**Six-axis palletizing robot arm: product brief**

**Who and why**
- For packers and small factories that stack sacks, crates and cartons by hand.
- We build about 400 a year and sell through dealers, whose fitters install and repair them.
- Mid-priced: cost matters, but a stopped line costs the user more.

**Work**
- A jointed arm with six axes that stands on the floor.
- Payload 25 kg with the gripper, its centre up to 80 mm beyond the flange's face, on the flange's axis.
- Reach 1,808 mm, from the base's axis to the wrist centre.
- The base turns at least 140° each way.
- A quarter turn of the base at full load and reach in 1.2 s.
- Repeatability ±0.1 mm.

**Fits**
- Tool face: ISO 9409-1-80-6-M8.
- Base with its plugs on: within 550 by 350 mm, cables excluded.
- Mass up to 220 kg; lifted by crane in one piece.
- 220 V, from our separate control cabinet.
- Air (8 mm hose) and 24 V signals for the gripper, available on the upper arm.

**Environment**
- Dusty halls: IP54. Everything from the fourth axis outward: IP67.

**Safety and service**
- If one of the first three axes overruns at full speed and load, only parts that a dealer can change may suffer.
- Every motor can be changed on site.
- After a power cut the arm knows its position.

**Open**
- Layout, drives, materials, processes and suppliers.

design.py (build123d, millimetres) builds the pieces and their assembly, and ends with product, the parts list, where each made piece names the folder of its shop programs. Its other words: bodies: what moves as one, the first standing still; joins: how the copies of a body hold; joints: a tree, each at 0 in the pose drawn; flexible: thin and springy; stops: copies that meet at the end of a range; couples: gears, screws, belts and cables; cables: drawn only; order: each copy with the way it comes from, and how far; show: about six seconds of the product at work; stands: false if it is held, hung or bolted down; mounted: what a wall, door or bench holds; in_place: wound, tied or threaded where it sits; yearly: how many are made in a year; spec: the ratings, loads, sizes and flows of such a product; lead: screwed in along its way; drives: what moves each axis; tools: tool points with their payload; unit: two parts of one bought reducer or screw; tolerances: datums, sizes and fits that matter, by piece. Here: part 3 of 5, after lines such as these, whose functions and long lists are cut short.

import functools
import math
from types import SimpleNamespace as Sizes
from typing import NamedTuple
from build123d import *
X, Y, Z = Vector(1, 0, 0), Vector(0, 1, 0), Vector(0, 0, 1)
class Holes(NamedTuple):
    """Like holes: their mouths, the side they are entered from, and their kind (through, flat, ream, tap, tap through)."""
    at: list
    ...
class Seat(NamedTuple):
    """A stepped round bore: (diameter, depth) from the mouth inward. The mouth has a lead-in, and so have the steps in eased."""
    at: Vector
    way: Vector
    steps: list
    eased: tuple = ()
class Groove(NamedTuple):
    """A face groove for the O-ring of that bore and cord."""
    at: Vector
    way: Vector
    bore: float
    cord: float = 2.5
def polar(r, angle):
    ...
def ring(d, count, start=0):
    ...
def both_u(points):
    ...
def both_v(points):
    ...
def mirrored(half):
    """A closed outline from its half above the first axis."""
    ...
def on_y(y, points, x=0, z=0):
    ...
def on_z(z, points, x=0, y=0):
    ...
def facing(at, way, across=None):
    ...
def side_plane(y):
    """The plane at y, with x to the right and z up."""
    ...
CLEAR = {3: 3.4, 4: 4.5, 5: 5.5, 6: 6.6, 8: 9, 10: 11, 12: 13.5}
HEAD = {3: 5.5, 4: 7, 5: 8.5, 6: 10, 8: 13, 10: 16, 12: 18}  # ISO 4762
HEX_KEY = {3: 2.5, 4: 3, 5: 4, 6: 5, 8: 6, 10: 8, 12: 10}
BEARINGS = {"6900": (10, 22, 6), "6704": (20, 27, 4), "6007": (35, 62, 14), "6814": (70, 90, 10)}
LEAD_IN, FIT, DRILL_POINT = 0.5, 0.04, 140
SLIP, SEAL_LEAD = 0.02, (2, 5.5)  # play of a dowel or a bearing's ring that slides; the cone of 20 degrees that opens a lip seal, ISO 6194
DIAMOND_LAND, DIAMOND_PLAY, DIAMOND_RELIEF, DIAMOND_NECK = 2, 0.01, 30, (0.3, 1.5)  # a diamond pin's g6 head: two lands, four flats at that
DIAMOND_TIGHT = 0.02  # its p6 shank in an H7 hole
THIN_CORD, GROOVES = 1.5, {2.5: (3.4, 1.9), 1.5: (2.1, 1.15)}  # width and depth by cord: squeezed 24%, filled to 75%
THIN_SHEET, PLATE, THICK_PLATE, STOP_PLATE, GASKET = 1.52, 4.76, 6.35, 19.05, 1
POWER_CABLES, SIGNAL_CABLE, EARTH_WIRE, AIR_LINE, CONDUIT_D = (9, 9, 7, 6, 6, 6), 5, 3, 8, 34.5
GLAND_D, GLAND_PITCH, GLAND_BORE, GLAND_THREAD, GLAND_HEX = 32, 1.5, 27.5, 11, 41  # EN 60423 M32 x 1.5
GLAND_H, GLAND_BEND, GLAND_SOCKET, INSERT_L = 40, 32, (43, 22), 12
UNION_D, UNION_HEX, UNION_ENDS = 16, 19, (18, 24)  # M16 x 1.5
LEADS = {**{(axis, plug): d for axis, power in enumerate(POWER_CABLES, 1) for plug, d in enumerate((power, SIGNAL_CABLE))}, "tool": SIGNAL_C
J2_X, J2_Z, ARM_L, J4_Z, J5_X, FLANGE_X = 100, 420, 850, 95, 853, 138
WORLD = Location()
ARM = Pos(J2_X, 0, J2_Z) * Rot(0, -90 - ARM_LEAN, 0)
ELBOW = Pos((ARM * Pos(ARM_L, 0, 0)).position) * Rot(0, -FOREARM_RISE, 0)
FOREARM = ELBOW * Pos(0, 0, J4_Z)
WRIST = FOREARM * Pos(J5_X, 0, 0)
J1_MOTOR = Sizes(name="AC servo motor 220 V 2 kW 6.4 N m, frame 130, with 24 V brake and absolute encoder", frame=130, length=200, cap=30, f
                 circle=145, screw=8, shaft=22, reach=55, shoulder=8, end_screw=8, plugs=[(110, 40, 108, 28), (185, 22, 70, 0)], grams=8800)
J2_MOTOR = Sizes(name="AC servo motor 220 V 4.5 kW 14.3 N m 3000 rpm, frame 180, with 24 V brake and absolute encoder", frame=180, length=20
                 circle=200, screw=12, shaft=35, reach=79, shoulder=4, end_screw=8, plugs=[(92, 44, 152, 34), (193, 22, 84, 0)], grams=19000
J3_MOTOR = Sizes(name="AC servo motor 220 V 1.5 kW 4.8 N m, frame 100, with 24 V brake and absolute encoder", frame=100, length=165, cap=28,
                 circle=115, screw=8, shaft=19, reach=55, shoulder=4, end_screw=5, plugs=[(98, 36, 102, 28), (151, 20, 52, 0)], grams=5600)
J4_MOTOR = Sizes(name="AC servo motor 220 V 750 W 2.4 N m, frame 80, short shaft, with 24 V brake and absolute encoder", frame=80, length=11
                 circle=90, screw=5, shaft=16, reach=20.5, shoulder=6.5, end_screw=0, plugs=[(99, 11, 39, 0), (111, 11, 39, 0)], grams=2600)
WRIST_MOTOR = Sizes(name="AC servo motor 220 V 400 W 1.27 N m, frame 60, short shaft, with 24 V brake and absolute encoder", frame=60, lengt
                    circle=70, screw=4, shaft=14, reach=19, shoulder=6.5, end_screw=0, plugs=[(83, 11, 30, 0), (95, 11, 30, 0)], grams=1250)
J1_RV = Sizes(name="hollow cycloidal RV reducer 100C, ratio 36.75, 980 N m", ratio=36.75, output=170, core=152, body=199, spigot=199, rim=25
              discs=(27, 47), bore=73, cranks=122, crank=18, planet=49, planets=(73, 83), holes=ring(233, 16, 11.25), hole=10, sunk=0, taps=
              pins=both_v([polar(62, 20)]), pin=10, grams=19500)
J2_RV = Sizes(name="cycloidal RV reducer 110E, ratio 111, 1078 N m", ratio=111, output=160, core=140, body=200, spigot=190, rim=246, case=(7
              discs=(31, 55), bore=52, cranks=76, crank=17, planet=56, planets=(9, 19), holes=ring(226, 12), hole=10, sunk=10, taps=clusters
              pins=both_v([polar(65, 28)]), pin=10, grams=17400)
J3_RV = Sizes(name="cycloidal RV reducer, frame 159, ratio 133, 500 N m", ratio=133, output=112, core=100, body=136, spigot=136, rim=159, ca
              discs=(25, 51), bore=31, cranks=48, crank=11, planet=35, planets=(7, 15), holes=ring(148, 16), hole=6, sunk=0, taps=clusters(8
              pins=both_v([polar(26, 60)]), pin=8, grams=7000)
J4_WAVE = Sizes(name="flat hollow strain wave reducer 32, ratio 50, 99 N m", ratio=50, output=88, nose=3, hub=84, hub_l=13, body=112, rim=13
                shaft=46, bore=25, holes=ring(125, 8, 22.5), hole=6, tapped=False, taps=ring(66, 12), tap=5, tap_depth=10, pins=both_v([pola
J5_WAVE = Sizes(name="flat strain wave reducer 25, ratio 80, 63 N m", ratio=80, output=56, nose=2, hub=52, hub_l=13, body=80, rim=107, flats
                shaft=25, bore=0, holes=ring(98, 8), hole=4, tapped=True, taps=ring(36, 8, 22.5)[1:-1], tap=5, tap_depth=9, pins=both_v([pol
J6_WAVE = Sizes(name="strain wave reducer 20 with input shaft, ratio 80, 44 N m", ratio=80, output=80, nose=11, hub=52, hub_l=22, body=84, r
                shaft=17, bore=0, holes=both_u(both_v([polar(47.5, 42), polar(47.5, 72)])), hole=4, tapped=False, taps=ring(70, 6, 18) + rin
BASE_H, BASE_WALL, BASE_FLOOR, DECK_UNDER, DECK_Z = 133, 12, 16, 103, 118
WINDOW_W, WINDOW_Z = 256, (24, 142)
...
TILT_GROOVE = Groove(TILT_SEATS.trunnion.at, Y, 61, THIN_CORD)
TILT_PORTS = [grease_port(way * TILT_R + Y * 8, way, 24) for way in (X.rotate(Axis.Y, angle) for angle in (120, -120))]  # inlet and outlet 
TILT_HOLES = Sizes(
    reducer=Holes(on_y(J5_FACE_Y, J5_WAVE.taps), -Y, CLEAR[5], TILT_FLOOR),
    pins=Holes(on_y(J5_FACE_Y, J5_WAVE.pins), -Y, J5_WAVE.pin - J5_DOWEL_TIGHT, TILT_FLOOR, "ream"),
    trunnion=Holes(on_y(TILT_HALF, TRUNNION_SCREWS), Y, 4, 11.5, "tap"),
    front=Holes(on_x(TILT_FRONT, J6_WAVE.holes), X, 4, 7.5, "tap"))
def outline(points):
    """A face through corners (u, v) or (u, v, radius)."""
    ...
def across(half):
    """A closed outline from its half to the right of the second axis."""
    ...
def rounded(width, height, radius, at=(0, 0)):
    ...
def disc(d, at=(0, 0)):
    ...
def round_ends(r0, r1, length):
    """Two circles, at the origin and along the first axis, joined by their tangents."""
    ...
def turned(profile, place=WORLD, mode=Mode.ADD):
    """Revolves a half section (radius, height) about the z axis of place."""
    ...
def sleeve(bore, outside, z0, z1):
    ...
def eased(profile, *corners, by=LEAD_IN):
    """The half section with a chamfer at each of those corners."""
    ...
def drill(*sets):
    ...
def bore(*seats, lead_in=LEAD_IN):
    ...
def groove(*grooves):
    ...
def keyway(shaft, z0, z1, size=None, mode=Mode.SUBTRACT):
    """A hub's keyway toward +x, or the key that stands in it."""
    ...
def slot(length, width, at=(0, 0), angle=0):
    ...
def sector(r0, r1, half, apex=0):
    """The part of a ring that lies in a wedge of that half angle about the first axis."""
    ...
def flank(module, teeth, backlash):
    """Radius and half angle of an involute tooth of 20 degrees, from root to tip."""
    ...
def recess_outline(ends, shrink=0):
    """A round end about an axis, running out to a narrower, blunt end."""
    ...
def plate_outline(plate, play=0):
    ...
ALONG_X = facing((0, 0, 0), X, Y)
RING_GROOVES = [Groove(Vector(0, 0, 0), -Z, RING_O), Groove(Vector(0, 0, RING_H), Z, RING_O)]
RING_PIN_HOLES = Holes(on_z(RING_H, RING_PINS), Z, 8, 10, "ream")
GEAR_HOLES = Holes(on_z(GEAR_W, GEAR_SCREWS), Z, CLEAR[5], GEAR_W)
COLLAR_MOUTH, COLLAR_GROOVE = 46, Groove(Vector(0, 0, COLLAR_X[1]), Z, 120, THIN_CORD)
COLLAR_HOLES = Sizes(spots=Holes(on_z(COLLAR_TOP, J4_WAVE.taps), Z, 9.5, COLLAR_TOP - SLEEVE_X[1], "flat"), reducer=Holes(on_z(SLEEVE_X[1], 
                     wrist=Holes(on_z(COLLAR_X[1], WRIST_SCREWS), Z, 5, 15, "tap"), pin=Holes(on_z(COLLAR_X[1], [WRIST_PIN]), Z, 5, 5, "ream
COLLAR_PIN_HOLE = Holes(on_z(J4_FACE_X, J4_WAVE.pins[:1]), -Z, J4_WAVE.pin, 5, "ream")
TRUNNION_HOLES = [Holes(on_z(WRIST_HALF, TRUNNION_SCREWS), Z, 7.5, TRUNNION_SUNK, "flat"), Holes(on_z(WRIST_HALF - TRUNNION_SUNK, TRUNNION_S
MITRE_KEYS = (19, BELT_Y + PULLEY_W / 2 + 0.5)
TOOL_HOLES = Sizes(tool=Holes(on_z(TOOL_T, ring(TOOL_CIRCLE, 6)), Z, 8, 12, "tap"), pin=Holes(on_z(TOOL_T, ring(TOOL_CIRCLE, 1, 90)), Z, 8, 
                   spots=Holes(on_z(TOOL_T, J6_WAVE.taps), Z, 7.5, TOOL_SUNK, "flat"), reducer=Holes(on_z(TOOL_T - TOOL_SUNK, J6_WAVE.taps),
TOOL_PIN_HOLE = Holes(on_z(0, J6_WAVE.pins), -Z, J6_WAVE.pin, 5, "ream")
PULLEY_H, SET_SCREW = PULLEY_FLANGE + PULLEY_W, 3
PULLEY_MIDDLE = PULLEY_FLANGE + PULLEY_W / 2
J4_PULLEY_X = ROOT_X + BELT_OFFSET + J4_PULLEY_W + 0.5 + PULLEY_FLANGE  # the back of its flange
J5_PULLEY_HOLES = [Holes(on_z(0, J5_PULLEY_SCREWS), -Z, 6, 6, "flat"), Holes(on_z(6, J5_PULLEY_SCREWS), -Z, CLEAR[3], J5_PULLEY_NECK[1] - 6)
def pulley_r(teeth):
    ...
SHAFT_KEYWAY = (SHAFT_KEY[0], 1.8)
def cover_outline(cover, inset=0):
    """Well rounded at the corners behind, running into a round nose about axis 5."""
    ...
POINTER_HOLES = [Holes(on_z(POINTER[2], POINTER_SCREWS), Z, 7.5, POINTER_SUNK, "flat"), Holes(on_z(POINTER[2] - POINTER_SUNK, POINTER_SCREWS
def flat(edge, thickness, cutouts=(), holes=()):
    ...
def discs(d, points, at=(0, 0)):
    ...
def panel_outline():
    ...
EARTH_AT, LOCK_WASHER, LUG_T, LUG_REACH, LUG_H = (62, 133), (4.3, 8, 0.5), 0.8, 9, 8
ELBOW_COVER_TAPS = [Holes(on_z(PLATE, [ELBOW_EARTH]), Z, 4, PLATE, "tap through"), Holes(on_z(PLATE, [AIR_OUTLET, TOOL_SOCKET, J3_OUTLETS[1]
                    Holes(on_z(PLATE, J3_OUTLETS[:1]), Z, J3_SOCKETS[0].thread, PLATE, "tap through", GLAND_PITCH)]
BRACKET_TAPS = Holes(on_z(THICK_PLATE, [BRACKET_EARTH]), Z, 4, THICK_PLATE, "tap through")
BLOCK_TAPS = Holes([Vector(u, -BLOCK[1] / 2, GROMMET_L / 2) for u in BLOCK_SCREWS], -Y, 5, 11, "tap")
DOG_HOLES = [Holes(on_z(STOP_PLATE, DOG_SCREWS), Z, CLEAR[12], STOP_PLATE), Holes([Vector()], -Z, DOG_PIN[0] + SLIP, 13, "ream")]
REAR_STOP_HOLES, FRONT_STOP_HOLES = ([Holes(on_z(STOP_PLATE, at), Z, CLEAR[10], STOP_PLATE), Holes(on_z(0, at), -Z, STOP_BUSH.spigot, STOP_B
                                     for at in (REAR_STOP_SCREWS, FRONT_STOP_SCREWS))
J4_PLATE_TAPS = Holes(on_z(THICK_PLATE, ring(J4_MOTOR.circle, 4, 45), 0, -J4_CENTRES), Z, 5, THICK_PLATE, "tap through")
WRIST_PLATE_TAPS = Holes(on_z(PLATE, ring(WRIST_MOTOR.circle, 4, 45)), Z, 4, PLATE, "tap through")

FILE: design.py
def make_connector_gasket():
    return flat(panel_outline(), GASKET, [*discs(CLEAR[5], PANEL_SCREWS), rounded(WINDOW_W, WINDOW_Z[1] - WINDOW_Z[0], 10, (0, sum(WINDOW_Z) / 2))])


def make_battery_hatch():
    return flat(rounded(*HATCH, 6), THIN_SHEET, discs(CLEAR[4], HATCH_SCREWS) + discs(STANDOFF[0], BOARD_SCREWS))


def make_hatch_gasket():
    return flat(rounded(*HATCH, 6), GASKET, [*discs(CLEAR[4], HATCH_SCREWS), rounded(*HATCH_CUT, 6)])


def make_battery_board():
    return flat(rounded(*BOARD[:2], 2), BOARD[2], discs(3.2, BOARD_SCREWS) + [peg for y in CELL_Y for peg in discs(2.64, CELL_PEGS, (0, y))])


def make_stop_dog():
    bar_w, bar_h = DOG_BAR
    edge = outline(across([(DOG_W / 2, DOG_FOOT_Z - DOG_Z, 3), (DOG_W / 2, -48, 60), (DOG_NECK / 2, -bar_h / 2, 5), (bar_w / 2, -bar_h / 2, 11), (bar_w / 2, bar_h / 2, 8)]))
    return flat(edge, STOP_PLATE, holes=DOG_HOLES)


def j2_stop(middle, contact, side, holes):
    """An arc on four of the reducer's screws, with a horn for a damper of axis 2; the horn lies on that side of its contact face."""
    (r0, r1, half), tip = REAR_STOP_ARC, J2_STOP.r + J2_STOP.buffer[0] / 2
    with BuildSketch() as edge:
        add(Rot(0, 0, middle) * sector(r0, r1, half))
        fillet(edge.vertices(), 5)
        add(outline([polar(r0 + 10, contact), (*polar(tip, contact), 3), (*polar(tip, contact + side * 8), 8), polar(r0 + 14, contact + side * 36)]))
        fillet(edge.vertices().sort_by_distance((*polar(r1, contact), 0))[0], 3)
    return flat(edge.face(), STOP_PLATE, holes=holes)


def make_rear_stop():
    return j2_stop(REAR_STOP_MIDDLE, REAR_STOP, 1, REAR_STOP_HOLES)


def make_front_stop():
    return j2_stop(FRONT_STOP_MIDDLE, FRONT_STOP, -1, FRONT_STOP_HOLES)


def screw_plate(plate):
    return flat(plate_outline(plate), PLATE, discs(CLEAR[plate.screw], plate.holes))


def make_shoulder_plate():
    return screw_plate(SHOULDER_PLATE)


def make_elbow_plate():
    return screw_plate(ELBOW_PLATE)


def make_elbow_cap():
    with BuildSketch() as edge:
        add(recess_outline(RECESS3, 0.3))
        Rectangle(2 * CAP_END, 200, mode=Mode.SUBTRACT)
        fillet(edge.vertices().group_by(Axis.X)[0], 18)
    return flat(Pos(-ARM_L, 0) * edge.face(), CAP_T, [disc(PLUG_SPIGOT + 0.4), *discs(CLEAR[8], [CAP_BOLT], (-ARM_L, 0))])


def make_harness_bracket():
    (x0, z0), (x, z) = BRACKET_SCREWS[0], BRACKET_GLAND
    edge = outline([(x0 - 10, z0 - 10, 6), (x + 6, z0 - 6, 10), (x + 23, z - 20, 8), (x + 23, z + 24, 18), (x - 22, z + 24, 14), (x - 50, z0 + 24, 10), (x0 - 10, z0 + 24, 6)])
    return flat(edge, THICK_PLATE, [*discs(CLEAR[6], BRACKET_SCREWS), disc(GLAND_D + 0.5, BRACKET_GLAND)], [BRACKET_TAPS])


SHELF_TAPS = Holes(on_y(SHELF_Y, CLAMP_SCREWS, CLAMP_X, CLAMP_Z), Y, 4, SHELF_T, "tap through")
SHELF_BEND = (ROOT_X - 2 * SHELF_T, SHELF_Y - 2 * SHELF_T)  # the bend's axis; its inner radius is one thickness


def shelf_leg():
    """The bracket's long leg, up to the bend."""
    (_, low, high), rear, bottom, top = SHELF_FOOT, CLAMP_X - CLAMP[0] / 2, CLAMP_Z - CLAMP[1] / 2, CLAMP_Z + CLAMP[1] / 2
    return outline([(rear, bottom, 3), (rear + CLAMP[0], bottom, 20), (SHELF_BEND[0] - 20, low, 20), (SHELF_BEND[0], low), (SHELF_BEND[0], high), (SHELF_BEND[0] - 20, high, 20), (rear + CLAMP[0], top, 20), (rear, top, 3)])


def shelf_foot():
    edge, low, high = SHELF_FOOT
    with BuildSketch() as foot:
        add(outline([(SHELF_BEND[1], low), (SHELF_BEND[1], high), (edge, high, 8), (edge, low, 5)]))
        add(discs(CLEAR[4], SHELF_SCREWS), mode=Mode.SUBTRACT)
    return foot.face()


def make_clamp_bracket():
    with BuildPart() as bracket:
        _, low, high = SHELF_FOOT
        extrude(side_plane(SHELF_Y) * shelf_leg(), SHELF_T, dir=-Y)
        revolve(Plane.YZ.offset(SHELF_BEND[0]) * outline([(SHELF_Y - SHELF_T, low), (SHELF_Y, low), (SHELF_Y, high), (SHELF_Y - SHELF_T, high)]), Axis((*SHELF_BEND, 0), -Z), 90)
        extrude(Plane.YZ.offset(ROOT_X) * shelf_foot(), SHELF_T, dir=-X)
        drill(SHELF_TAPS)
    return bracket.part


def make_harness_block():
    return flat(rounded(*BLOCK, 3), GROMMET_L, [disc(GROMMET_D)], [BLOCK_TAPS])


def make_elbow_cover():
    return flat(rounded(*ELBOW_COVER, 8), PLATE, [*discs(CLEAR[4], ELBOW_COVER_SCREWS), disc(GLAND_D + 0.5, ELBOW_GLAND)], ELBOW_COVER_TAPS)


def make_elbow_gasket():
    return flat(rounded(*ELBOW_COVER, 8), GASKET, [*discs(CLEAR[4], ELBOW_COVER_SCREWS), rounded(*ELBOW_WINDOW, 10)])


def make_j4_motor_plate():
    return flat(outline(across(J4_PLATE)), THICK_PLATE, [disc(J4_MOTOR.spigot + 0.3, (0, -J4_CENTRES)), *(slot(8.5, CLEAR[5], at, 90) for at in J4_PLATE_EARS)], [J4_PLATE_TAPS])


def make_wrist_motor_plate():
    return flat(outline(mirrored(WRIST_PLATE[1:-1])), PLATE, [disc(WRIST_MOTOR.spigot + 0.3), *(slot(7.5, CLEAR[4], at) for at in WRIST_PLATE_EARS)], [WRIST_PLATE_TAPS])


def cover_gasket(cover):
    return flat(cover_outline(cover), GASKET, [cover_outline(cover, COVER_WALL), *discs(CLEAR[4], cover.screws)])


def make_near_gasket():
    return cover_gasket(NEAR_COVER)


def make_far_gasket():
    return cover_gasket(FAR_COVER)


# ---- Bought: standard parts
def hexagon(across_flats, z):
    return Plane.XY.offset(z) * outline(ring(across_flats / math.cos(math.pi / 6), 6))


def shank(d, length, top=0):
    tip = min(0.12 * d, 0.6)
    return [(0, -length), (d / 2 - tip, -length), (d / 2, tip - length), (d / 2, top)]


@functools.cache
def make_screw(standard, d, length):
    with BuildPart() as screw:
        if standard == "ISO4762":
            turned([*shank(d, length), (HEAD[d] / 2, 0), (HEAD[d] / 2, 0.9 * d), (HEAD[d] / 2 - 0.1 * d, d), (0, d)])
            extrude(hexagon(HEX_KEY[d], d), -0.55 * d, mode=Mode.SUBTRACT)
        elif standard == "ISO7380":
            turned([*shank(d, length), (0.95 * d, 0), (0.95 * d, 0.08 * d), (0.86 * d, 0.22 * d), (0.39 * d, 0.55 * d), (0, 0.55 * d)])
            extrude(hexagon(0.625 * d, 0.55 * d), -0.33 * d, mode=Mode.SUBTRACT)
        elif standard == "ISO10642":
            turned([*shank(d, length, -0.62 * d), (1.12 * d, 0), (0, 0)])
            extrude(hexagon(0.6 * d, 0), -0.38 * d, mode=Mode.SUBTRACT)
        elif standard == "ISO4017":
            turned([*shank(d, length), (0, 0)])
            extrude(hexagon(HEAD[d], 0), 0.66 * d)
        else:
            turned([*shank(d, length), (0, 0)])
            extrude(hexagon(d / 2, 0), -0.39 * length, mode=Mode.SUBTRACT)
    return screw.part


@functools.cache
def make_ring(bore_d, outside, length):
    """A plain washer, bush or standoff."""
    with BuildPart() as part:
        turned(sleeve(bore_d, outside, 0, length))
    return part.part


@functools.cache
def make_screw_plug(d, head_d, head_h, length):
    with BuildPart() as plug:
        turned([*shank(d, length), (head_d / 2, 0), (head_d / 2, head_h - 0.5), (head_d / 2 - 0.5, head_h), (0, head_h)])
        extrude(hexagon(d / 2, head_h), -5, mode=Mode.SUBTRACT)
    return plug.part


@functools.cache
def make_key(width, height, length):
    with BuildPart() as key:
        extrude(Plane.YZ * slot(length, width, angle=90), height, dir=X)
    return key.part


@functools.cache
def make_o_ring(bore_d, cord):
    with BuildPart() as o_ring:
        Torus((bore_d + cord) / 2, cord / 2)
    return o_ring.part


@functools.cache
def make_pin(d, length):
    with BuildPart() as pin:
        turned(eased(sleeve(0, d, 0, length), 1, 2, by=min(0.1 * d, 1.6)))
    return pin.part


@functools.cache
def make_diamond_pin(d, length, seated):
    """Round where it is pressed in; the head bears only on two lands, toward +y and -y, and has room along x."""
    r, land, neck, head = (d - DIAMOND_PLAY) / 2, DIAMOND_LAND / 2, d / 2 - DIAMOND_NECK[0], seated + DIAMOND_NECK[1]
    shank, heel = (d + DIAMOND_TIGHT) / 2, math.sqrt(r ** 2 - land ** 2)
    tip = land + heel * math.tan(math.radians(DIAMOND_RELIEF))
    with BuildPart() as pin:
        turned(eased([(0, 0), (shank, 0), (shank, seated), (neck, seated), (neck, head), (r, head), (r, length), (0, length)], 1, 6, by=0.1 * d))
        relief = [(tip, 0), (land, heel), (land, d), (d, d)]
        extrude([Plane.XY.offset(seated) * outline(mirrored([(side * u, v) for u, v in relief])) for side in (1, -1)], length - seated, dir=Z, mode=Mode.SUBTRACT)
    return pin.part


def make_damper(stop):
    """A beaded tube between a foot with its stud and a steel striker; its hollow is left off."""
    with BuildPart() as damper:
        (d, length), stud, striker = stop.buffer, stop.stud, stop.striker / 2
        beads = [p for z in stop.beads for p in ((d / 2, z - 2), (d / 2 - 1.2, z), (d / 2, z + 2))]
        turned([*shank(*stud), (d / 2, 0), *beads, (d / 2, length - 4, 1), (striker + 1, length - 2), (striker, length), (0, length)])
    return damper.part


def make_wave_spring():
    """Three waves, drawn a little higher than their room."""
    bore_d, outside, thick = WAVE_SPRING
    height = lambda angle: (SPRING_ROOM - thick) / 2 + (SPRING_ROOM - thick + 0.3) / 2 * math.cos(math.radians(3 * angle))
    edge = lambda d, start: Edge.make_spline([Vector(*polar(d / 2, a), height(a)) for a in range(start, start + 181, 10)])
    with BuildPart() as spring:
        for start in (0, 180):
            add(Solid.extrude(Face.make_surface_from_curves(edge(bore_d, start), edge(outside, start)), Z * thick))
    return spring.part


def lead_holes(places):
    return [disc(LEADS[name], at) for name, at in places.items()]


def make_grommet(seat, length, places, lip=0):
    """Drawn as moulded, a little wider than its seat; the slits that let the cables in are left off."""
    with BuildPart() as grommet:
        turned(eased(sleeve(0, round(1.013 * seat, 1), -length, 0), 1))
        if lip:
            turned(sleeve(0, seat + 3, 0, lip))
        extrude(lead_holes(places), length, both=True, mode=Mode.SUBTRACT)
    return grommet.part


def make_lip_seal(shaft, outside, width):
    """As moulded: the lip is smaller than its shaft, and presses on it."""
    with BuildPart() as seal:
        r0, r1, skin = shaft / 2, outside / 2, min(width, (outside - shaft) / 2) / 4
        lip = r0 - 0.12 * (r1 - r0)
        turned([(r0 + skin, 0), (r1, 0), (r1, width), (r1 - skin, width), (r1 - skin, skin), (r0 + 1.8 * skin, skin), (r0 + 1.4 * skin, 0.85 * width), (r0, 0.85 * width), (lip, 0.7 * width), (r0, 0.45 * width)])
    return seal.part


@functools.cache
def make_bearing(bore_d, outside, width, rings="both"):
    """Inner ring, row of balls and outer ring; the row is drawn as one round bead."""
    section, middle = (outside - bore_d) / 2, (outside + bore_d) / 4
    ball = min(0.31 * section, 0.42 * width)
    land = section / 2 - 0.72 * ball
    with BuildPart() as bearing:
        if rings != "outer":
            turned(sleeve(bore_d, bore_d + 2 * land, 0, width))
        if rings != "inner":
            turned(sleeve(outside - 2 * land, outside, 0, width))
        with Locations((0, 0, width / 2)):
            Torus(middle, ball + 0.03 * (rings == "inner"), mode=Mode.SUBTRACT if rings == "inner" else Mode.ADD)
    return bearing.part


def gland_foot(top):
    turned(sleeve(0, GLAND_D, -GLAND_THREAD, 0))
    extrude(hexagon(GLAND_HEX, 0), 6)
    turned(sleeve(0, GLAND_HEX - 2, 0, top))
    turned(sleeve(0, GLAND_BORE, -GLAND_THREAD, top), mode=Mode.SUBTRACT)


def conduit_socket(place):
    outside, length = GLAND_SOCKET
    turned([(GLAND_BORE / 2, 0), (outside / 2, 0), (outside / 2, length, 1.5), (CONDUIT_D / 2, length), (CONDUIT_D / 2, 3), (GLAND_BORE / 2, 3)], place)


BENT_SOCKET, STRAIGHT_SOCKET = facing((GLAND_BEND, 0, GLAND_H), X, -Z), Pos(0, 0, 12)


@functools.cache
def make_gland():
    """A quarter bend that locks the conduit, which leaves toward +x."""
    with BuildPart() as gland:
        start = GLAND_H - GLAND_BEND
        gland_foot(start)
        revolve(Plane.XY.offset(start) * Face(disc(GLAND_HEX - 2).outer_wire(), [disc(GLAND_BORE).outer_wire()]), Axis((GLAND_BEND, 0, start), Y), 90)
        conduit_socket(BENT_SOCKET)
    return gland.part


def make_straight_gland():
    with BuildPart() as gland:
        gland_foot(STRAIGHT_SOCKET.position.Z)
        conduit_socket(STRAIGHT_SOCKET)
    return gland.part


def bulkhead(inside, outside, thread=UNION_D, flats=UNION_HEX):
    turned([(0, -inside), (thread / 2 - 1.5, -inside), (thread / 2 - 1.5, -PLATE - 2), (thread / 2, -PLATE - 2), (thread / 2, outside, 1), (0, outside)])
    extrude(hexagon(flats, 0), 5)


def make_j3_socket(s):
    """With its angled plug screwed on; the lead leaves toward +x."""
    with BuildPart() as socket:
        bulkhead(UNION_ENDS[0], 8, s.thread, s.flats)
        turned([(0, 7), (s.plug / 2 + 1, 7, 1), (s.plug / 2 + 1, 18, 0.5), (s.plug / 2, 18), (s.plug / 2, s.height + s.barrel / 2 + 1, 4), (0, s.height + s.barrel / 2 + 1)])
        turned([(0, 0), (s.barrel / 2, 0), (s.barrel / 2, s.reach, 2), (0, s.reach)], facing((0, 0, s.height), X))
    return socket.part


@functools.cache
def make_air_union():
    """Push-in at both ends; its outer end is plugged until a hose goes in."""
    with BuildPart() as union:
        bulkhead(*UNION_ENDS)
        drill(Holes([Vector(0, 0, -UNION_ENDS[0])], -Z, AIR_LINE, 16, "flat"))
    return union.part


def make_tool_socket():
    """With its screw cap on."""
    with BuildPart() as socket:
        bulkhead(UNION_ENDS[0], 16)
    return socket.part


@functools.cache
def make_coupler():
    """Plug and receptacle, latched."""
    with BuildPart() as coupler:
        width, height, length = COUPLER
        extrude(rounded(width, height, 1), length)
        extrude(Plane.XY.offset(2) * rounded(3.5, 3, 0.5, (0, height / 2)), length - COUPLER_HELD - 3)
    return coupler.part


def make_earth_bar():
    """Ten ways; the clamping screws are left off."""
    with BuildPart() as bar:
        width, length, height = EARTH_BAR
        extrude(rounded(width, length, 0.5), height)
        drill(Holes(on_z(height, EARTH_BAR_SCREWS), Z, CLEAR[4], height), Holes(on_z(height, [(0, 5.5 * (k - 4.5)) for k in range(10)]), Z, 3.5, height - 1, "flat"))
    return bar.part


@functools.cache
def make_gland_nut():
    with BuildPart() as nut:
        extrude(hexagon(36, 0), 5)
        turned(sleeve(0, GLAND_D, 0, 5), mode=Mode.SUBTRACT)
    return nut.part


@functools.cache
def make_earth_lug():
    """A ring terminal with its crimp barrel bent upright."""
    with BuildPart() as lug:
        extrude(round_ends(4, 2.2, LUG_REACH), LUG_T, dir=Z)
        extrude(disc(4.2, (LUG_REACH, 0)), LUG_H, dir=Z)
        drill(Holes([Vector(0, 0, LUG_T)], Z, LOCK_WASHER[0], LUG_T), Holes([Vector(LUG_REACH, 0, LUG_H)], Z, EARTH_WIRE, 5, "flat"))
    return lug.part


SOCKET_FLANGE, SOCKET_H, SOCKET_INSERT, HOOD_L = 5.5, 30, 14, 76


def make_socket(s):
    """Bulkhead housing with its insert and its two levers, shut; the flange gasket that it is sold with is drawn as part of the flange."""
    with BuildPart() as socket:
        extrude(rounded(43, s.flange, 4), SOCKET_FLANGE)
        extrude(rounded(41, s.body, 4), SOCKET_H)
        extrude(rounded(SOCKET_CUT_W - 1, s.cut - 2, 2), -SOCKET_INSERT)
        end = s.body / 2 - 6.5
        lever = outline(across([(end - 2, 12, 4), (end, SOCKET_H + 13, 3), (end - 12, SOCKET_H + 13, 3), (end - 16, 24, 3)]))
        for side in (1, -1):
            extrude(Plane.YZ.offset(side * 20.5) * lever, 2.5, dir=X * side)
            extrude([Plane.YZ.offset(side * 23) * pivot for pivot in discs(7, both_u([(end - 8, 18)]))], 2, dir=X * side)
            extrude(Plane.YZ.offset(side * 23) * rounded(2 * end - 8, 4, 1.5, (0, 26)), 2, dir=X * side)
        drill(Holes(on_z(SOCKET_FLANGE, s.screws), Z, CLEAR[4], SOCKET_FLANGE))
    return socket.part


def make_hood(s):
    """With a sunk panel in each side."""
    with BuildPart() as hood:
        extrude(rounded(41, s.body, 4), 16)
        loft([Plane.XY.offset(16) * rounded(39, s.body - 5, 5), Plane.XY.offset(HOOD_L) * rounded(37, s.body - 23, 5, (0, -7))], ruled=True)
        for side in (1, -1):
            extrude(Plane.YZ.offset(side * 17.5) * outline([(s.body / 2 - 12, 26, 4), (s.body / 2 - 24, HOOD_L - 8, 4), (12 - s.body / 2, HOOD_L - 8, 4), (10 - s.body / 2, 26, 4)]), 3, dir=X * side, mode=Mode.SUBTRACT)
        drill(Holes([Vector(0, -7, HOOD_L)], Z, 25, 14, "flat"))
    return hood.part


def make_belt(teeth, centres, width=BELT_W):
    """From the motor pulley at the origin to the driven one along x."""
    r0, r1 = pulley_r(MOTOR_TEETH), pulley_r(teeth)
    return flat(round_ends(r0 + BELT_BACK, r1 + BELT_BACK, centres), width, [round_ends(r0, r1, centres)])


def make_mitre_gear(hand):
    """Spiral teeth, right-handed (1) or left-handed (-1); the apex of the pitch cone is the origin."""
    r = MITRE_MODULE * MITRE_TEETH / 2
    cone = r * math.sqrt(2)
    toe = 1 - MITRE_FACE / cone
    heel = lambda height, share=1: ((r + height / math.sqrt(2)) * share, (r - height / math.sqrt(2)) * share)
    spur_teeth = MITRE_TEETH * math.sqrt(2)
    side = [(radius - cone, radius * math.radians(180 / spur_teeth - half)) for radius, half in flank(MITRE_MODULE, spur_teeth, 0.15)]
    side.append((side[-1][0] + 0.6, side[-1][1] + 0.4))
    twist = lambda share: hand * math.degrees(math.sqrt(2) * math.tan(math.radians(MITRE_SPIRAL)) * math.log(2 * share / (1 + toe)))
    gap = lambda share: Wire.make_polygon([(heel(h, share)[0], w * share, heel(h, share)[1]) for h, w in mirrored(side)]).rotate(Axis.Z, twist(share))
    with BuildPart() as gear:
        face = heel(-2 * MITRE_MODULE, toe)
        turned([(MITRE_BORE / 2 + 0.01, face[1]), face, heel(MITRE_MODULE, toe), heel(MITRE_MODULE), (MITRE_HUB / 2, 2 * r - MITRE_HUB / 2), (MITRE_HUB / 2, MITRE_BACK), (MITRE_BORE / 2 + 0.01, MITRE_BACK)])
        one = Solid.make_loft([gap(toe - 0.06 + k * (1.12 - toe) / 3) for k in range(4)])
        add([one.rotate(Axis.Z, k * 360 / MITRE_TEETH) for k in range(MITRE_TEETH)], mode=Mode.SUBTRACT)
        keyway(MITRE_BORE, 0, MITRE_BACK)
        drill(MITRE_SET_HOLE)
    return gear.part


MITRE_SET_HOLE = Holes([Vector(0, MITRE_HUB / 2, MITRE_SET)], Y, SET_SCREW, (MITRE_HUB - MITRE_BORE) / 2 + 0.5, "tap through")


# ---- Bought: servo motors. The flange's face is z = 0, the shaft points to +z and the plugs to +y
def motor_layout(m):
    corner = m.circle / 2 / math.sqrt(2) - HEAD[m.screw] / 2 - 1.2
    body, journal, width = m.length - m.cap, m.shaft + 3, round(m.frame * 0.11)
    return Sizes(corner=corner, body=body, journal=journal, stator_d=2 * min(corner * math.sqrt(2) - 3, m.frame / 2 - 4), rotor_d=m.frame * 0.48,
                 bearing=(journal + 0.06, journal + round(m.frame * 0.26), width), bearings=(-2 - width, 2 - body), stator=(-0.6 * body, -5 - width),
                 brake=(5 + width - body, -0.6 * body - 7), cap_d=m.frame * 0.66)


def make_motor_housing(m):
    s, half = motor_layout(m), m.frame / 2
    with BuildPart() as housing:
        quarter = [(half, s.corner - 1), (half - 1, s.corner), (s.corner + 2, s.corner), (s.corner, s.corner + 2), (s.corner, half - 1), (s.corner - 1, half)]
        extrude(outline([tuple(Vector(p).rotate(Axis.Z, turn))[:2] for turn in range(0, 360, 90) for p in quarter]), -s.body)
        extrude(rounded(m.frame, m.frame, m.frame * 0.09), -m.flange)
        turned(eased(sleeve(0, m.spigot, 0, m.boss), 2))
        turned([(0, -s.body), (s.cap_d / 2, -s.body), (s.cap_d / 2, -m.length, 4), (0, -m.length)])
        for back, width, height, top in m.plugs:
            shoulder = height - 0.6 * top
            extrude(side_plane(s.cap_d / 2 - 3) * rounded(width, width, width / 8, (0, -back)), shoulder - s.cap_d / 2 + 3, dir=Y)
            if top:
                turned(eased(sleeve(0, top, shoulder, height), 2, by=1.5), facing((0, 0, -back), Y))
        if m.frame >= 100:
            ribs = [Plane.XY.offset(4 - s.body) * rounded(3, 2.4, 0.3, (side * half, 4 + k * 6 - s.corner)) for side in (1, -1) for k in range(5)]
            extrude(ribs, 0.18 * s.body, mode=Mode.SUBTRACT)
            flutes = both_u(both_v([(s.corner - share * m.frame, half) for share in (0.05, 0.11)]))
            extrude([Plane.XY.offset(-s.body) * rounded(0.03 * m.frame, 4, 0.8, at) for at in flutes], s.body - m.flange - 3, mode=Mode.SUBTRACT)
        hole, seat, room, width = s.journal / 2 + 0.3, s.bearing[1] / 2, s.stator_d / 2, s.bearing[2]
        turned([(0, m.boss), (hole, m.boss), (hole, -1), (seat - 2, -1), (seat - 2, -2), (seat, -2), (seat, -3 - width), (room, -3 - width), (room, 3 + width - s.body), (seat, 3 + width - s.body),
                (seat, 2 - s.body), (seat - 2, 2 - s.body), (seat - 2, -2 - s.body), (s.cap_d / 2 - 3.5, -2 - s.body), (s.cap_d / 2 - 3.5, 3 - m.length), (0, 3 - m.length)], mode=Mode.SUBTRACT)
        drill(Holes(on_z(0, ring(m.circle, 4, 45)), Z, CLEAR[m.screw], m.flange))
    return housing.part


def make_motor_stator(m):
    """The stack with its two winding heads."""
    s = motor_layout(m)
    (z0, z1), gap, back, head = s.stator, s.rotor_d / 2 + 0.5, s.stator_d / 2, m.frame * 0.07
    with BuildPart() as stator:
        turned([(gap, z0 + head), (gap + 2, z0 + head), (gap + 2, z0, 2), (back - 3, z0, 2), (back - 3, z0 + head), (back, z0 + head),
                (back, z1 - head), (back - 3, z1 - head), (back - 3, z1, 2), (gap + 2, z1, 2), (gap + 2, z1 - head), (gap, z1 - head)])
    return stator.part


def make_motor_rotor(m):
    """Shaft with its key, magnet drum, brake disc and the encoder's code disc."""
    s = motor_layout(m)
    r, drum, head, disc_z, code_z = s.journal / 2, s.rotor_d / 2, m.frame * 0.07, s.brake[1] + 0.3, -s.body - 6
    front, rear = s.bearings[0] - 0.03, s.bearings[1] + s.bearing[2] + 0.03
    with BuildPart() as rotor:
        turned([(0, m.reach), (m.shaft / 2 - 0.5, m.reach), (m.shaft / 2, m.reach - 0.5), (m.shaft / 2, m.shoulder), (r, m.shoulder), (r, front), (r + 2, front), (r + 2, s.stator[1] - head), (drum, s.stator[1] - head),
                (drum, s.stator[0] + head), (r + 2, s.stator[0] + head), (r + 2, disc_z + 3), (s.stator_d / 2 - 4, disc_z + 3), (s.stator_d / 2 - 4, disc_z), (r + 2, disc_z), (r + 2, rear), (r, rear),
                (r, -s.body), (4, -s.body), (4, code_z), (s.cap_d / 2 - 8, code_z), (s.cap_d / 2 - 8, code_z - 1.5), (0, code_z - 1.5)])
        keyway(m.shaft, m.shoulder + 2, m.reach - 2, mode=Mode.ADD)
        if m.end_screw:
            drill(motor_end_hole(m))
    return rotor.part


def motor_end_hole(m):
    return Holes([Vector(0, 0, m.reach)], Z, m.end_screw, 2.8 * m.end_screw, "tap through")


def make_motor_brake(m):
    """Magnet body with its coil, and the armature plate that springs press on the disc."""
    s = motor_layout(m)
    (z0, z1), r0, r1 = s.brake, s.journal / 2 + 3, s.stator_d / 2
    with BuildPart() as brake:
        turned([(r0, z0), (r1, z0), (r1, z1 - 3), (r1 - 3, z1 - 3), (r1 - 3, z1), (r0, z1), (r0, z1 - 2), (r0 + 3, z1 - 2), (r0 + 3, z1 - 3), (r0, z1 - 3)])
    return brake.part


def make_motor_encoder(m):
    """The housing and board that read the code disc."""
    s = motor_layout(m)
    r, top = s.cap_d / 2 - 3.5, -s.body - 2
    with BuildPart() as encoder:
        turned([(r, top), (r, top - 15), (0, top - 15), (0, top - 13), (r - 9, top - 13), (r - 9, top - 6.5), (r - 3, top - 6.5), (r - 3, top)])
    return encoder.part


def make_motor_bearing(m):
    return make_bearing(*motor_layout(m).bearing)


# ---- Bought: cycloidal reducers. The output face is z = 0
ECCENTRIC = 1


def rv_layout(r):
    width, seat = round(0.16 * r.length), r.spigot - 12
    return Sizes(seat=seat, bearing=(r.core + 0.06, seat, width), bearings=(r.discs[0] - 1 - width, r.discs[1] + 1), disc_t=(r.discs[1] - r.discs[0] - 1) / 2,
                 posts=ring((r.bore + r.core) / 2, 3, 60), post_d=0.3 * (r.core - r.bore), cranks=ring(r.cranks, 3), journal=round(0.7 * r.crank), sun=r.cranks - r.planet - 0.4)


def make_rv_case(r):
    s = rv_layout(r)
    (z0, z1), (f0, f1), seat, pins = r.case, r.flange, s.seat / 2, s.seat / 2 - 3
    with BuildPart() as case:
        turned(eased([(seat, z0), (r.body / 2, z0), (r.body / 2, f0), (r.rim / 2, f0), (r.rim / 2, f1), (r.spigot / 2, f1), (r.spigot / 2, z1), (seat, z1),
                      (seat, r.discs[1] + 1), (pins, r.discs[1] + 1), (pins, r.discs[0] - 1), (seat, r.discs[0] - 1)], 1, 3, 6))
        drill(Holes(on_z(f1, r.holes), Z, CLEAR[r.hole], f1 - f0))
        if r.sunk:
            drill(Holes(on_z(f0, r.holes), -Z, HEAD[r.hole] + 1, r.sunk, "flat"))
        if r is J3_RV:
            groove(J3_CASE_GROOVE)
    return case.part


def output_holes(r):
    return Holes(on_z(0, r.taps), -Z, r.tap, r.tap_depth, "tap through")


def pin_holes(r):
    return Holes(on_z(0, r.pins), -Z, r.pin + SLIP, r.pin + 1, "flat")


def make_rv_carrier(r):
    """Output flange and hold flange, joined by three posts through the discs."""
    s = rv_layout(r)
    nose, lip = s.bearings[0] - 0.03, s.bearings[1] + s.bearing[2] + 0.03
    with BuildPart() as carrier:
        turned(eased([(0, 0), (r.output / 2, 0), (r.output / 2, nose), (r.core / 2, nose), (r.core / 2, r.discs[0] - 0.5), (0, r.discs[0] - 0.5)], 1))
        turned([(0, r.discs[1] + 0.5), (r.core / 2, r.discs[1] + 0.5), (r.core / 2, lip), (r.output / 2, lip), (r.output / 2, r.length), (0, r.length)])
        extrude([Plane.XY.offset(r.discs[0] - 1) * post for post in discs(s.post_d, s.posts)], r.discs[1] - r.discs[0] + 2)
        drill(Holes([Vector()], -Z, r.bore, r.length), Holes(on_z(r.length, s.cranks), Z, s.journal + 0.06, r.length - r.discs[0] + 12), output_holes(r), pin_holes(r))
        if r.planets[0] < r.length:
            drill(Holes(on_z(0, s.cranks), -Z, r.planet + 1.5, r.planets[1] + 1, "flat"))
        else:
            drill(Holes([Vector(0, 0, r.length)], Z, *BEARINGS["6814"][1:], "flat"), Holes([Vector(INLET_R, 0, 0)], -Z, 4, r.discs[0]))
    return carrier.part

def make_rv_disc(r, side):
    s, shift = rv_layout(r), (side * ECCENTRIC, 0)
    return flat(disc(s.seat - 6.4 - 2 * ECCENTRIC, shift), s.disc_t, [disc(r.bore + 1), *discs(s.post_d + 4 * ECCENTRIC, s.posts, shift), *discs(r.crank + 0.06, s.cranks, shift)])


def make_rv_crank(r):
    """A crankshaft with its two eccentrics and its planet gear."""
    s = rv_layout(r)
    with BuildPart() as crank:
        turned(sleeve(0, s.journal, min(r.planets[0], r.discs[0] - 10), max(r.planets[1], r.length - 2)))
        turned(sleeve(0, r.planet, *r.planets))
        for side, z in ((1, r.discs[0]), (-1, r.discs[1] - s.disc_t)):
            extrude(Plane.XY.offset(z) * disc(r.crank, (side * ECCENTRIC, 0)), s.disc_t)
    return crank.part


def make_rv_seal(r):
    s = rv_layout(r)
    return make_lip_seal(r.output, s.seat, s.bearings[0] - r.case[0] - 1)


def make_rv_input(r, m, motor_z):
    """The input gear, bored and keyed for the motor whose flange lies at motor_z."""
    end, top = motor_z - m.reach, motor_z - m.shoulder
    with BuildPart() as gear:
        sun, hub, hole = rv_layout(r).sun / 2, r.bore / 2 - 1.5, CLEAR[m.end_screw] / 2
        turned(eased([(hole, r.planets[0]), (sun, r.planets[0]), (sun, end - 6), (hub, end - 6), (hub, top), (m.shaft / 2 + 0.01, top), (m.shaft / 2 + 0.01, end - 1), (hole, end - 1)], 5))
        keyway(m.shaft, end - 1, top)
    return gear.part


SUN_FLANGE = (104, 10)
SUN_HOLES = Holes(on_z(GEAR_Z - DECK_Z, GEAR_SCREWS), Z, 5, SUN_FLANGE[1], "tap through")


def make_sun_sleeve():
    """The hollow input gear of axis 1, with a flange for the centre gear."""
    journal, sun, flange, width = BEARINGS["6814"][0] / 2, rv_layout(J1_RV).sun / 2, GEAR_Z - DECK_Z, BEARINGS["6814"][2]
    low, high, pilot = J1_RV.length, CHAMBER_Z - DECK_Z, GEAR_BORE / 2 - 0.01
    with BuildPart() as part:
        turned(eased([(SUN_BORE / 2, low - width), (journal, low - width), (journal, low + 0.03), (sun, low + 0.03), (sun, flange - SUN_FLANGE[1]), (SUN_FLANGE[0] / 2, flange - SUN_FLANGE[1]),
                      (SUN_FLANGE[0] / 2, flange), (pilot, flange), (pilot, high), (journal, high), (journal, high + width), (SUN_BORE / 2, high + width)], 8, 10))
        drill(SUN_HOLES)
    return part.part


# ---- Bought: strain-wave reducers. The output face is z = 0
SNOUT = (32, J6_FACE_X - MITRE_BACK - 4)


def wave_layout(w):
    width = min(w.length - w.cup_l - 1, 7)
    return Sizes(roller=(w.hub + 0.06, w.body - 10, w.hub_l - 2 - w.nose - 0.06), roller_z=w.nose + 0.03, lip=max(w.hub + 4, w.cup), bearing=(w.shaft + 0.06, w.shaft + 11, width), bearing_z=w.length - width)


def flange_holes(w):
    return Holes(on_z(w.flange[1], w.holes), Z, w.hole if w.tapped else CLEAR[w.hole], w.flange[1] - w.flange[0], "tap through" if w.tapped else "through")


def output_groove(w):
    return Groove(Vector(), -Z, w.rings[0], THIN_CORD)


def case_groove(w):
    return Groove(Vector(0, 0, w.flange[1]), Z, w.rings[1], THIN_CORD)


def make_wave_case(w):
    """The housing with the circular spline."""
    s, (f0, f1), end = wave_layout(w), w.flange, SNOUT[1] if w is J6_WAVE else w.length
    with BuildPart() as case:
        turned(eased([(0, w.nose + 1), (w.body / 2, w.nose + 1), (w.body / 2, f0), (w.rim / 2, f0), (w.rim / 2, f1), (w.spigot / 2, f1), (w.spigot / 2, w.length), (0, w.length)], 1, 3, 6))
        if w is J6_WAVE:
            turned(sleeve(0, SNOUT[0], w.length, end))
            extrude(rounded(w.flats, 2 * w.rim, 1), end, mode=Mode.INTERSECT)
        bore(Seat(Vector(0, 0, w.nose + 1), -Z, [(d, z - w.nose - 1) for d, z in ((s.roller[1], w.hub_l - 2.03), (s.lip + 2, w.cup_l - 8), (w.cup + 0.4, w.cup_l + 0.5), (s.bearing[1], end))]), lead_in=0.3)
        groove(case_groove(w))
        drill(flange_holes(w))
    return case.part


def make_flexspline(w):
    """The thin cup with the output flange."""
    s, cup = wave_layout(w), w.cup / 2
    with BuildPart() as spline:
        turned(eased([(w.bore / 2, 0), (w.output / 2, 0), (w.output / 2, w.nose), (w.hub / 2, w.nose), (w.hub / 2, w.hub_l - 2), (w.bore / 2, w.hub_l - 2)], 1))
        turned(sleeve(w.bore, s.lip, w.hub_l - 2, w.hub_l))
        turned(sleeve(2 * cup - 2, 2 * cup, w.hub_l, w.cup_l))
        drill(output_holes(w), pin_holes(w))
        if w is J6_WAVE:
            bore(Seat(Vector(), -Z, [(TOOL_PILOT[0] + FIT, TOOL_PILOT[1] + 0.5)]))
        else:
            groove(output_groove(w))
    return spline.part


J5_INPUT_HOLES = Holes(on_z(J5_WAVE.length, J5_PULLEY_SCREWS), Z, 3, 8, "tap through")


def make_wave_generator(w):
    """The cam with its thin bearing, on the input hub."""
    s, cam, r = wave_layout(w), w.cup / 2 - 1.05, w.shaft / 2
    end = J4_HUB_END if w is J4_WAVE else J6_FACE_X - MITRE_BACK if w is J6_WAVE else w.length
    with BuildPart() as generator:
        z0, z1 = w.cup_l - 7.5, w.cup_l - 0.5
        turned([(w.bore / 2, z0), (cam - 5, z0), (cam - 4, z0 + 2), (cam - 2, z0 + 2), (cam - 1, z0), (cam, z0), (cam, z1), (cam - 1, z1), (cam - 2, z1 - 2), (cam - 4, z1 - 2), (cam - 5, z1),
                (r + 1.5, z1), (r + 1.5, s.bearing_z - 0.03), (r, s.bearing_z - 0.03), (r, end), (w.bore / 2, end)])
        if w is J4_WAVE:
            turned(sleeve(w.shaft - 2, w.shaft + 3, w.length + 0.03, w.length + 2))
            bore(Seat(Vector(0, 0, end), Z, [(SHAFT_JOURNAL + FIT, HUB_DEPTH)]))
            keyway(SHAFT_JOURNAL, end - HUB_DEPTH, end, SHAFT_KEYWAY)
        elif w is J5_WAVE:
            bore(Seat(Vector(0, 0, end), Z, [(J5_PULLEY_PILOT[0] + FIT, J5_PULLEY_PILOT[1] + 0.5)]))
            drill(J5_INPUT_HOLES)
        else:
            turned(eased(sleeve(0, MITRE_BORE, end, J6_FACE_X - MITRE_SHAFT_Y[0]), 2))
            keyway(MITRE_BORE, J6_FACE_X - MITRE_KEYS[0] - 4, J6_FACE_X - MITRE_KEYS[0] + 4, mode=Mode.ADD)
    return generator.part


# ---- Places
def up(z):
    return Pos(0, 0, z)


J1_RV_AT = up(DECK_Z)
J2_CASE_AT, J2_CARRIER_AT = facing((J2_X, J2_FACE_Y, J2_Z), Y, X), ARM * facing((0, J2_FACE_Y, 0), Y, X)
J3_CASE_AT, J3_CARRIER_AT = ELBOW * facing((0, J3_FACE_Y, 0), Y, X), ARM * facing((ARM_L, J3_FACE_Y, 0), Y, X)
J4_WAVE_AT, J5_WAVE_AT, J6_WAVE_AT = FOREARM * facing((J4_FACE_X, 0, 0), -X, Y), WRIST * facing((0, J5_FACE_Y, 0), -Y, X), WRIST * facing((J6_FACE_X, 0, 0), -X, Y)
J1_MOTOR_AT = facing(J1_MOTOR_SEAT.at, -Z, -X)
J1_ROTOR_AT = J1_MOTOR_AT * Rot(0, 0, 180 / PINION_TEETH)
J2_MOTOR_AT = facing(J2_MOTOR_SEAT.at, -Y, X)
J3_MOTOR_AT = ELBOW * facing(J3_MOTOR_SEAT.at, -Y, -X)
J4_MOTOR_AT = FOREARM * facing((ROOT_X, 0, -J4_CENTRES), X, Y)
J5_MOTOR_AT = WRIST * facing((-J5_CENTRES, -WRIST_MOTOR_Y, 0), -Y, X)
J6_MOTOR_AT = WRIST * facing((-J6_CENTRES, WRIST_MOTOR_Y, 0), Y, -X)
WRIST_MOTORS_AT = (J5_MOTOR_AT, J6_MOTOR_AT)
J4_AT = FOREARM * ALONG_X
J4_PULLEY_AT = FOREARM * facing((J4_PULLEY_X, 0, 0), -X, Y)
J5_PULLEY_AT = WRIST * facing((0, -BELT_Y - PULLEY_H, 0), Y, X)
TRUNNION_AT = WRIST * facing((0, 0, 0), Y, X)
MITRE_SHAFT_AT, J6_MITRE_AT = TRUNNION_AT * Rot(0, 0, 180 / MITRE_TEETH), WRIST * ALONG_X
J6_PULLEY_AT = MITRE_SHAFT_AT * facing((0, 0, BELT_Y + PULLEY_H), -Z, X)
TOOL_AT = WRIST * facing((J6_FACE_X, 0, 0), X, Y)
NEAR_COVER_AT, FAR_COVER_AT = WRIST * facing((0, -WRIST_HALF - GASKET, 0), -Y, X), WRIST * facing((0, WRIST_HALF + GASKET, 0), Y, X)
ELBOW_COVER_PLACE = ELBOW * facing((ELBOW_COVER_AT[0], ELBOW_COVER_Y + GASKET, ELBOW_COVER_AT[1]), Y, X)
CAP_AT = ARM * facing((ARM_L, CAP_Y, 0), -Y, X)
POINTER_AT = FOREARM * facing((POINTER_X, POINTER_Y, 0), -Y, X)
DOG_AT = facing((DOG_X, 0, DOG_Z), X, Y)
REAR_STOP_AT = facing((J2_X, REAR_STOP_Y, J2_Z), -Y, X)
BRACKET_AT = facing((0, BRACKET_Y + THICK_PLATE, 0), -Y, X)
PANEL_AT = facing((PANEL_X - PLATE, 0, 0), X, Y)
BLOCK_PLACE = facing((BLOCK_AT[0] - GROMMET_L / 2, BLOCK_AT[1], BASE_FLOOR + BLOCK[1] / 2), X, Y)
GROMMETS_AT = [BLOCK_PLACE * up(GROMMET_L), facing((0, 0, NECK_Z), Z, Y)]
EARTHS_AT = [PANEL_AT * facing((*EARTH_AT, PLATE), Z, -Y), BRACKET_AT * Pos(*BRACKET_EARTH, THICK_PLATE), ARM * facing(ARM_EARTH, -Y, X), ELBOW_COVER_PLACE * facing((*ELBOW_EARTH, 0), -Z, X)]
EARTH_BAR_PLACE = PANEL_AT * Pos(*EARTH_BAR_AT, PLATE)
PORTS = [(WORLD, TURRET_PORTS[0][0]), (WORLD, TURRET_PORTS[1][0]), (ELBOW, ELBOW_PORT[0]), *((WRIST, port[0]) for port in TILT_PORTS)]
HATCH_PLACE = PANEL_AT * Pos(*HATCH_AT, -GASKET - THIN_SHEET)
SOCKETS_AT = [PANEL_AT * facing((*s.at, 0), -Z, -X) for s in SOCKETS]
GLAND_TURNS = (-115, -5, -65)  # the ways in which the conduits leave the bracket and the lower arm
GLANDS_AT = [at * Rot(0, 0, turn) for at, turn in zip([BRACKET_AT * facing((*BRACKET_GLAND, 0), -Z, X), *(ARM * facing((x, y, 0), Y, X) for x, y in ARM_GLANDS)], GLAND_TURNS)]
GLANDS_AT.append(ELBOW_COVER_PLACE * Pos(*ELBOW_GLAND, PLATE))
INSERT_TURNS = (-155, 55, -165, -15)  # the first three lie as the bundle comes; the last turns the leads that end on the cover toward their sockets
INSERTS_AT = [at * facing((0, 0, INSERT_L / 2 - GLAND_THREAD), Z * way, polar(1, turn)) * up(INSERT_L / 2) for at, way, turn in zip(GLANDS_AT, (1, -1, 1, -1), INSERT_TURNS)]
J3_SOCKETS_AT, TOOL_SOCKET_AT = [ELBOW_COVER_PLACE * Pos(*at, PLATE) * Rot(0, 0, 103) for at in J3_OUTLETS], ELBOW_COVER_PLACE * Pos(*TOOL_SOCKET, PLATE)
UNIONS_AT = [PANEL_AT * facing((*AIR_INLET, 0), -Z, X), ELBOW_COVER_PLACE * Pos(*AIR_OUTLET, PLATE)]
CLAMP_MIDDLE = FOREARM * facing((CLAMP_X, SHELF_Y + CLAMP[2] + CLAMP_GAP / 2, CLAMP_Z), Y, X)
CLAMPS_AT = [CLAMP_MIDDLE * Rot(turn, 0, 0) * up(-CLAMP[2] - CLAMP_GAP / 2) for turn in (0, 180)]
COUPLERS_AT = {name: CLAMP_MIDDLE * facing((COUPLER_X - CLAMP_X, -v, 0), X, Y) for name, v in CLAMP_ROW.items()}
# Dowels: the piece that each is pressed into, its place and its holes, and the dowel's length
DOWELS = {"Dowel": ("Elbow housing", ELBOW, ELBOW_HOLES.dowels, DOWEL[1]), "J1 carrier dowel": ("Base", WORLD, BASE_HOLES.pin, 20),
          **{name: ("Turret ring", up(RING_Z), RING_PIN_HOLES._replace(at=[at]), 20) for name, at in zip(("Ring dowel", "Ring diamond pin"), RING_PIN_HOLES.at)},
          "Dog dowel": ("Turret", WORLD, TURRET_HOLES.dog_pin, DOG_PIN[1]), "Shoulder dowel": ("Lower arm", ARM, ARM_HOLES.shoulder_pin, 20), "Elbow dowel": ("Lower arm", ARM, ARM_HOLES.elbow_pin, 20),
          "Collar dowel": ("Collar", J4_AT, COLLAR_PIN_HOLE, 10), "Wrist dowel": ("Collar", J4_AT, COLLAR_HOLES.pin, 10), "J5 dowel": ("Tilting body", WRIST, TILT_HOLES.pins._replace(d=J5_WAVE.pin), 10),
          "Flange dowel": ("Tool flange", TOOL_AT, TOOL_PIN_HOLE, 10)}
# Where a spigot or a round dowel centres a joint, a diamond pin clocks it, pressed in with the lands across the line to this point; the screws' friction carries the torque
DIAMONDS = {"J1 carrier dowel": BASE_SEAT.at, "Ring diamond pin": RING_PIN_HOLES.at[0], "Shoulder dowel": ARM_SEATS[0].at, "Elbow dowel": ARM_SEATS[1].at}
O_RINGS = {"Deck O-ring": (WORLD, [BASE_GROOVE]), "Inlet O-ring": (WORLD, [INLET_GROOVE]), "Ring O-ring": (up(RING_Z), RING_GROOVES), "J1 motor O-ring": (WORLD, [TURRET_GROOVES.j1_motor]),
           "J2 case O-ring": (WORLD, [TURRET_GROOVES.j2_reducer]), "J2 motor O-ring": (WORLD, [TURRET_GROOVES.j2_motor]),
           "Shoulder O-ring": (ARM, ARM_GROOVES[:1]), "Elbow O-ring": (ARM, ARM_GROOVES[1:]), "J3 motor O-ring": (ELBOW, [ELBOW_GROOVE]),
           "Shoulder screw O-ring": (ARM, SCREW_SEALS[0]), "Elbow screw O-ring": (ARM, SCREW_SEALS[1]),
           "Tube O-ring": (WORLD, [TUBE_GROOVE]), "J3 case O-ring": (J3_CASE_AT, [J3_CASE_GROOVE]), "Collar O-ring": (J4_AT, [COLLAR_GROOVE]), "Trunnion O-ring": (WRIST, [TILT_GROOVE]),
           "J4 case O-ring": (J4_WAVE_AT, [case_groove(J4_WAVE)]), "J4 output O-ring": (J4_WAVE_AT, [output_groove(J4_WAVE)]),
           "J5 case O-ring": (J5_WAVE_AT, [case_groove(J5_WAVE)]), "J5 output O-ring": (J5_WAVE_AT, [output_groove(J5_WAVE)]), "J6 case O-ring": (J6_WAVE_AT, [case_groove(J6_WAVE)])}


def heads(place, holes, lift):
    """Where the heads bear, lift above the mouths of those holes."""
    return [place * facing(at + holes.way * lift, holes.way) for at in holes.at]


GREASE_PLUGS_AT, CAP_PLUG_AT = heads(WORLD, BASE_PORT[0], 0) + heads(ARM, ARM_HOLES.grease, 0), heads(ARM, ARM_HOLES.plug, 0)[0]


def motor_heads(place, m):
    return [place * facing(at, -Z) for at in on_z(-m.flange, ring(m.circle, 4, 45))]


def set_screw_head(place, shaft, z, length):
    return place * facing((0, shaft / 2 + length, z), Y)


# Cap screws are class 12.9. Every screw but the earth screws is set in threadlocker, which also seals those whose hole opens into a sealed room
CAP, BUTTON, SUNK, HEX_BOLT, SET = "ISO4762", "ISO7380", "ISO10642", "ISO4017", "ISO4026"
SCREWS = {
    "J1 carrier screw": (CAP, 12, 35, heads(WORLD, BASE_HOLES.carrier, 0)),
    "Tube screw": (CAP, 4, 12, heads(WORLD, BASE_HOLES.tube, TUBE_FLANGE[1])),
    "Base cover screw": (BUTTON, 4, 10, heads(WORLD, BASE_HOLES.cover, GASKET + THIN_SHEET)),
    "Block screw": (BUTTON, 5, 20, heads(WORLD, BASE_HOLES.block, 0)),
    "Plate screw": (CAP, 5, 14, heads(WORLD, BASE_HOLES.panel, GASKET + PLATE)),
    "Socket screw": (CAP, 4, 10, [place * up(SOCKET_FLANGE) * Pos(at) for place, s in zip(SOCKETS_AT, SOCKETS) for at in s.screws]),
    "Earth bar screw": (CAP, 4, 10, [EARTH_BAR_PLACE * Pos(*at, EARTH_BAR[2]) for at in EARTH_BAR_SCREWS]),
    "Hatch screw": (CAP, 4, 8, [HATCH_PLACE * facing((*at, 0), -Z) for at in HATCH_SCREWS]),
    "Board screw": (CAP, 3, 6, [HATCH_PLACE * Pos(*at, STANDOFF[1] + BOARD[2]) for at in BOARD_SCREWS]),
    "Earth screw": (CAP, 4, 6, [at * up(LOCK_WASHER[2] + LUG_T) for at in EARTHS_AT]),
    "Gear screw": (SUNK, 5, 25, heads(up(GEAR_Z), GEAR_HOLES, -0.1)),
    "Ring screw": (CAP, 10, 75, heads(WORLD, TURRET_HOLES.ring, TURRET_Z - DECK_Z - J1_RV.flange[0])),
    "Pinion screw": (CAP, 8, 40, [J1_ROTOR_AT * up(J1_MOTOR.shoulder + PINION_L + END_WASHER[1])]),
    "J1 motor screw": (CAP, 8, 25, motor_heads(J1_MOTOR_AT, J1_MOTOR)),
    "Dog screw": (CAP, 12, 40, heads(DOG_AT, DOG_HOLES[0], 0)),
    "Bracket screw": (CAP, 6, 16, heads(WORLD, TURRET_HOLES.bracket, THICK_PLATE)),
    "Blanking screw": (CAP, 6, 10, heads(WORLD, TURRET_HOLES.clip, 0)),
    "J2 case screw": (CAP, 10, 35, [facing((J2_X + u, REAR_STOP_Y + J2_RV.sunk, J2_Z + v), -Y) for u, v in J2_RV.holes if (u, v) not in REAR_STOP_SCREWS + FRONT_STOP_SCREWS]),
    "Rear stop screw": (CAP, 10, 65, heads(REAR_STOP_AT, REAR_STOP_HOLES[0], 0)),
    "Front stop screw": (CAP, 10, 65, heads(REAR_STOP_AT, FRONT_STOP_HOLES[0], 0)),
    "J2 motor screw": (CAP, 12, 35, motor_heads(J2_MOTOR_AT, J2_MOTOR)),
    "J2 input screw": (CAP, 8, 45, [J2_CASE_AT * facing((0, 0, J2_RV.planets[0]), -Z)]),
    "Shoulder screw": (CAP, 12, 50, heads(ARM, ARM_HOLES.shoulder, PLATE)),
    "Elbow screw": (CAP, 10, 45, heads(ARM, ARM_HOLES.elbow, PLATE)),
    "Cap bolt": (HEX_BOLT, 8, 16, heads(ARM, ARM_HOLES.cap, CAP_T)),
    "J3 case screw": (CAP, 6, 25, heads(ELBOW, ELBOW_HOLES.reducer, J3_RV.flange[1] - J3_RV.flange[0])),
    "J3 motor screw": (CAP, 8, 25, motor_heads(J3_MOTOR_AT, J3_MOTOR)),
    "J3 input screw": (CAP, 5, 45, [J3_CASE_AT * facing((0, 0, J3_RV.planets[0]), -Z)]),
    "Elbow cover screw": (CAP, 4, 14, heads(ELBOW, ELBOW_HOLES.cover, GASKET + PLATE)),
    "Root screw": (CAP, 8, 30, heads(ELBOW, ELBOW_HOLES.root, ROOT_SEAT_X - ROOT_X)),
    "Clamp bracket screw": (CAP, 4, 10, heads(FOREARM, FOREARM_HOLES.bracket, SHELF_T)),
    "Clamp screw": (CAP, 4, 20, heads(FOREARM, SHELF_TAPS, 2 * CLAMP[2] + CLAMP_GAP)),
    "J4 motor screw": (CAP, 5, 14, motor_heads(J4_MOTOR_AT, J4_MOTOR)),
    "J4 plate screw": (CAP, 5, 14, heads(FOREARM, FOREARM_HOLES.plate, THICK_PLATE)),
    "Retainer screw": (BUTTON, 4, 8, heads(FOREARM, FOREARM_HOLES.retainers, RETAINER_WASHER[2])),
    "J4 case screw": (CAP, 6, 25, heads(FOREARM, FOREARM_HOLES.reducer, J4_WAVE.flange[1] - J4_WAVE.flange[0])),
    "Zero block screw": (CAP, 4, 12, heads(POINTER_AT, POINTER_HOLES[1], 0)),
    "Collar screw": (CAP, 5, 16, heads(J4_AT, COLLAR_HOLES.reducer, 0)),
    "Wrist screw": (CAP, 5, 25, heads(J4_AT, COLLAR_HOLES.wrist, WRIST_FLANGE_T)),
    "J5 case screw": (CAP, 4, 12, heads(WRIST, WRIST_HOLES.reducer, BONDED_SEAL[2])),
    "J5 output screw": (CAP, 5, 12, [WRIST * facing(at + Y * TILT_HOLES.reducer.depth, Y) for at in TILT_HOLES.reducer.at]),
    "J5 pulley screw": (CAP, 3, 20, heads(J5_PULLEY_AT, J5_PULLEY_HOLES[1], 0)),
    "J5 motor screw": (CAP, 4, 12, motor_heads(J5_MOTOR_AT, WRIST_MOTOR)),
    "J6 motor screw": (CAP, 4, 12, motor_heads(J6_MOTOR_AT, WRIST_MOTOR)),
    "J5 plate screw": (BUTTON, 4, 12, heads(WRIST, WRIST_HOLES.near_plate, PLATE)),
    "J6 plate screw": (BUTTON, 4, 12, heads(WRIST, WRIST_HOLES.far_plate, PLATE)),
    "Near cover screw": (CAP, 4, 14, heads(WRIST, WRIST_HOLES.near_cover, GASKET + COVER_SEAT)),
    "Far cover screw": (CAP, 4, 14, heads(WRIST, WRIST_HOLES.far_cover, GASKET + COVER_SEAT)),
    "Trunnion screw": (CAP, 4, 25, heads(TRUNNION_AT, TRUNNION_HOLES[1], 0)),
    "J6 case screw": (CAP, 4, 16, heads(WRIST, TILT_HOLES.front, J6_WAVE.flange[1] - J6_WAVE.flange[0])),
    "Flange screw": (CAP, 4, 25, heads(TOOL_AT, TOOL_HOLES.reducer, 0)),
    "Pulley set screw": (SET, SET_SCREW, 8, [set_screw_head(at * up(m.shoulder), m.shaft, PULLEY_MIDDLE, 8) for at, m in ((J4_MOTOR_AT, J4_MOTOR), (J5_MOTOR_AT, WRIST_MOTOR), (J6_MOTOR_AT, WRIST_MOTOR))]
                         + [set_screw_head(J6_PULLEY_AT, MITRE_BORE, PULLEY_MIDDLE, 8)]),
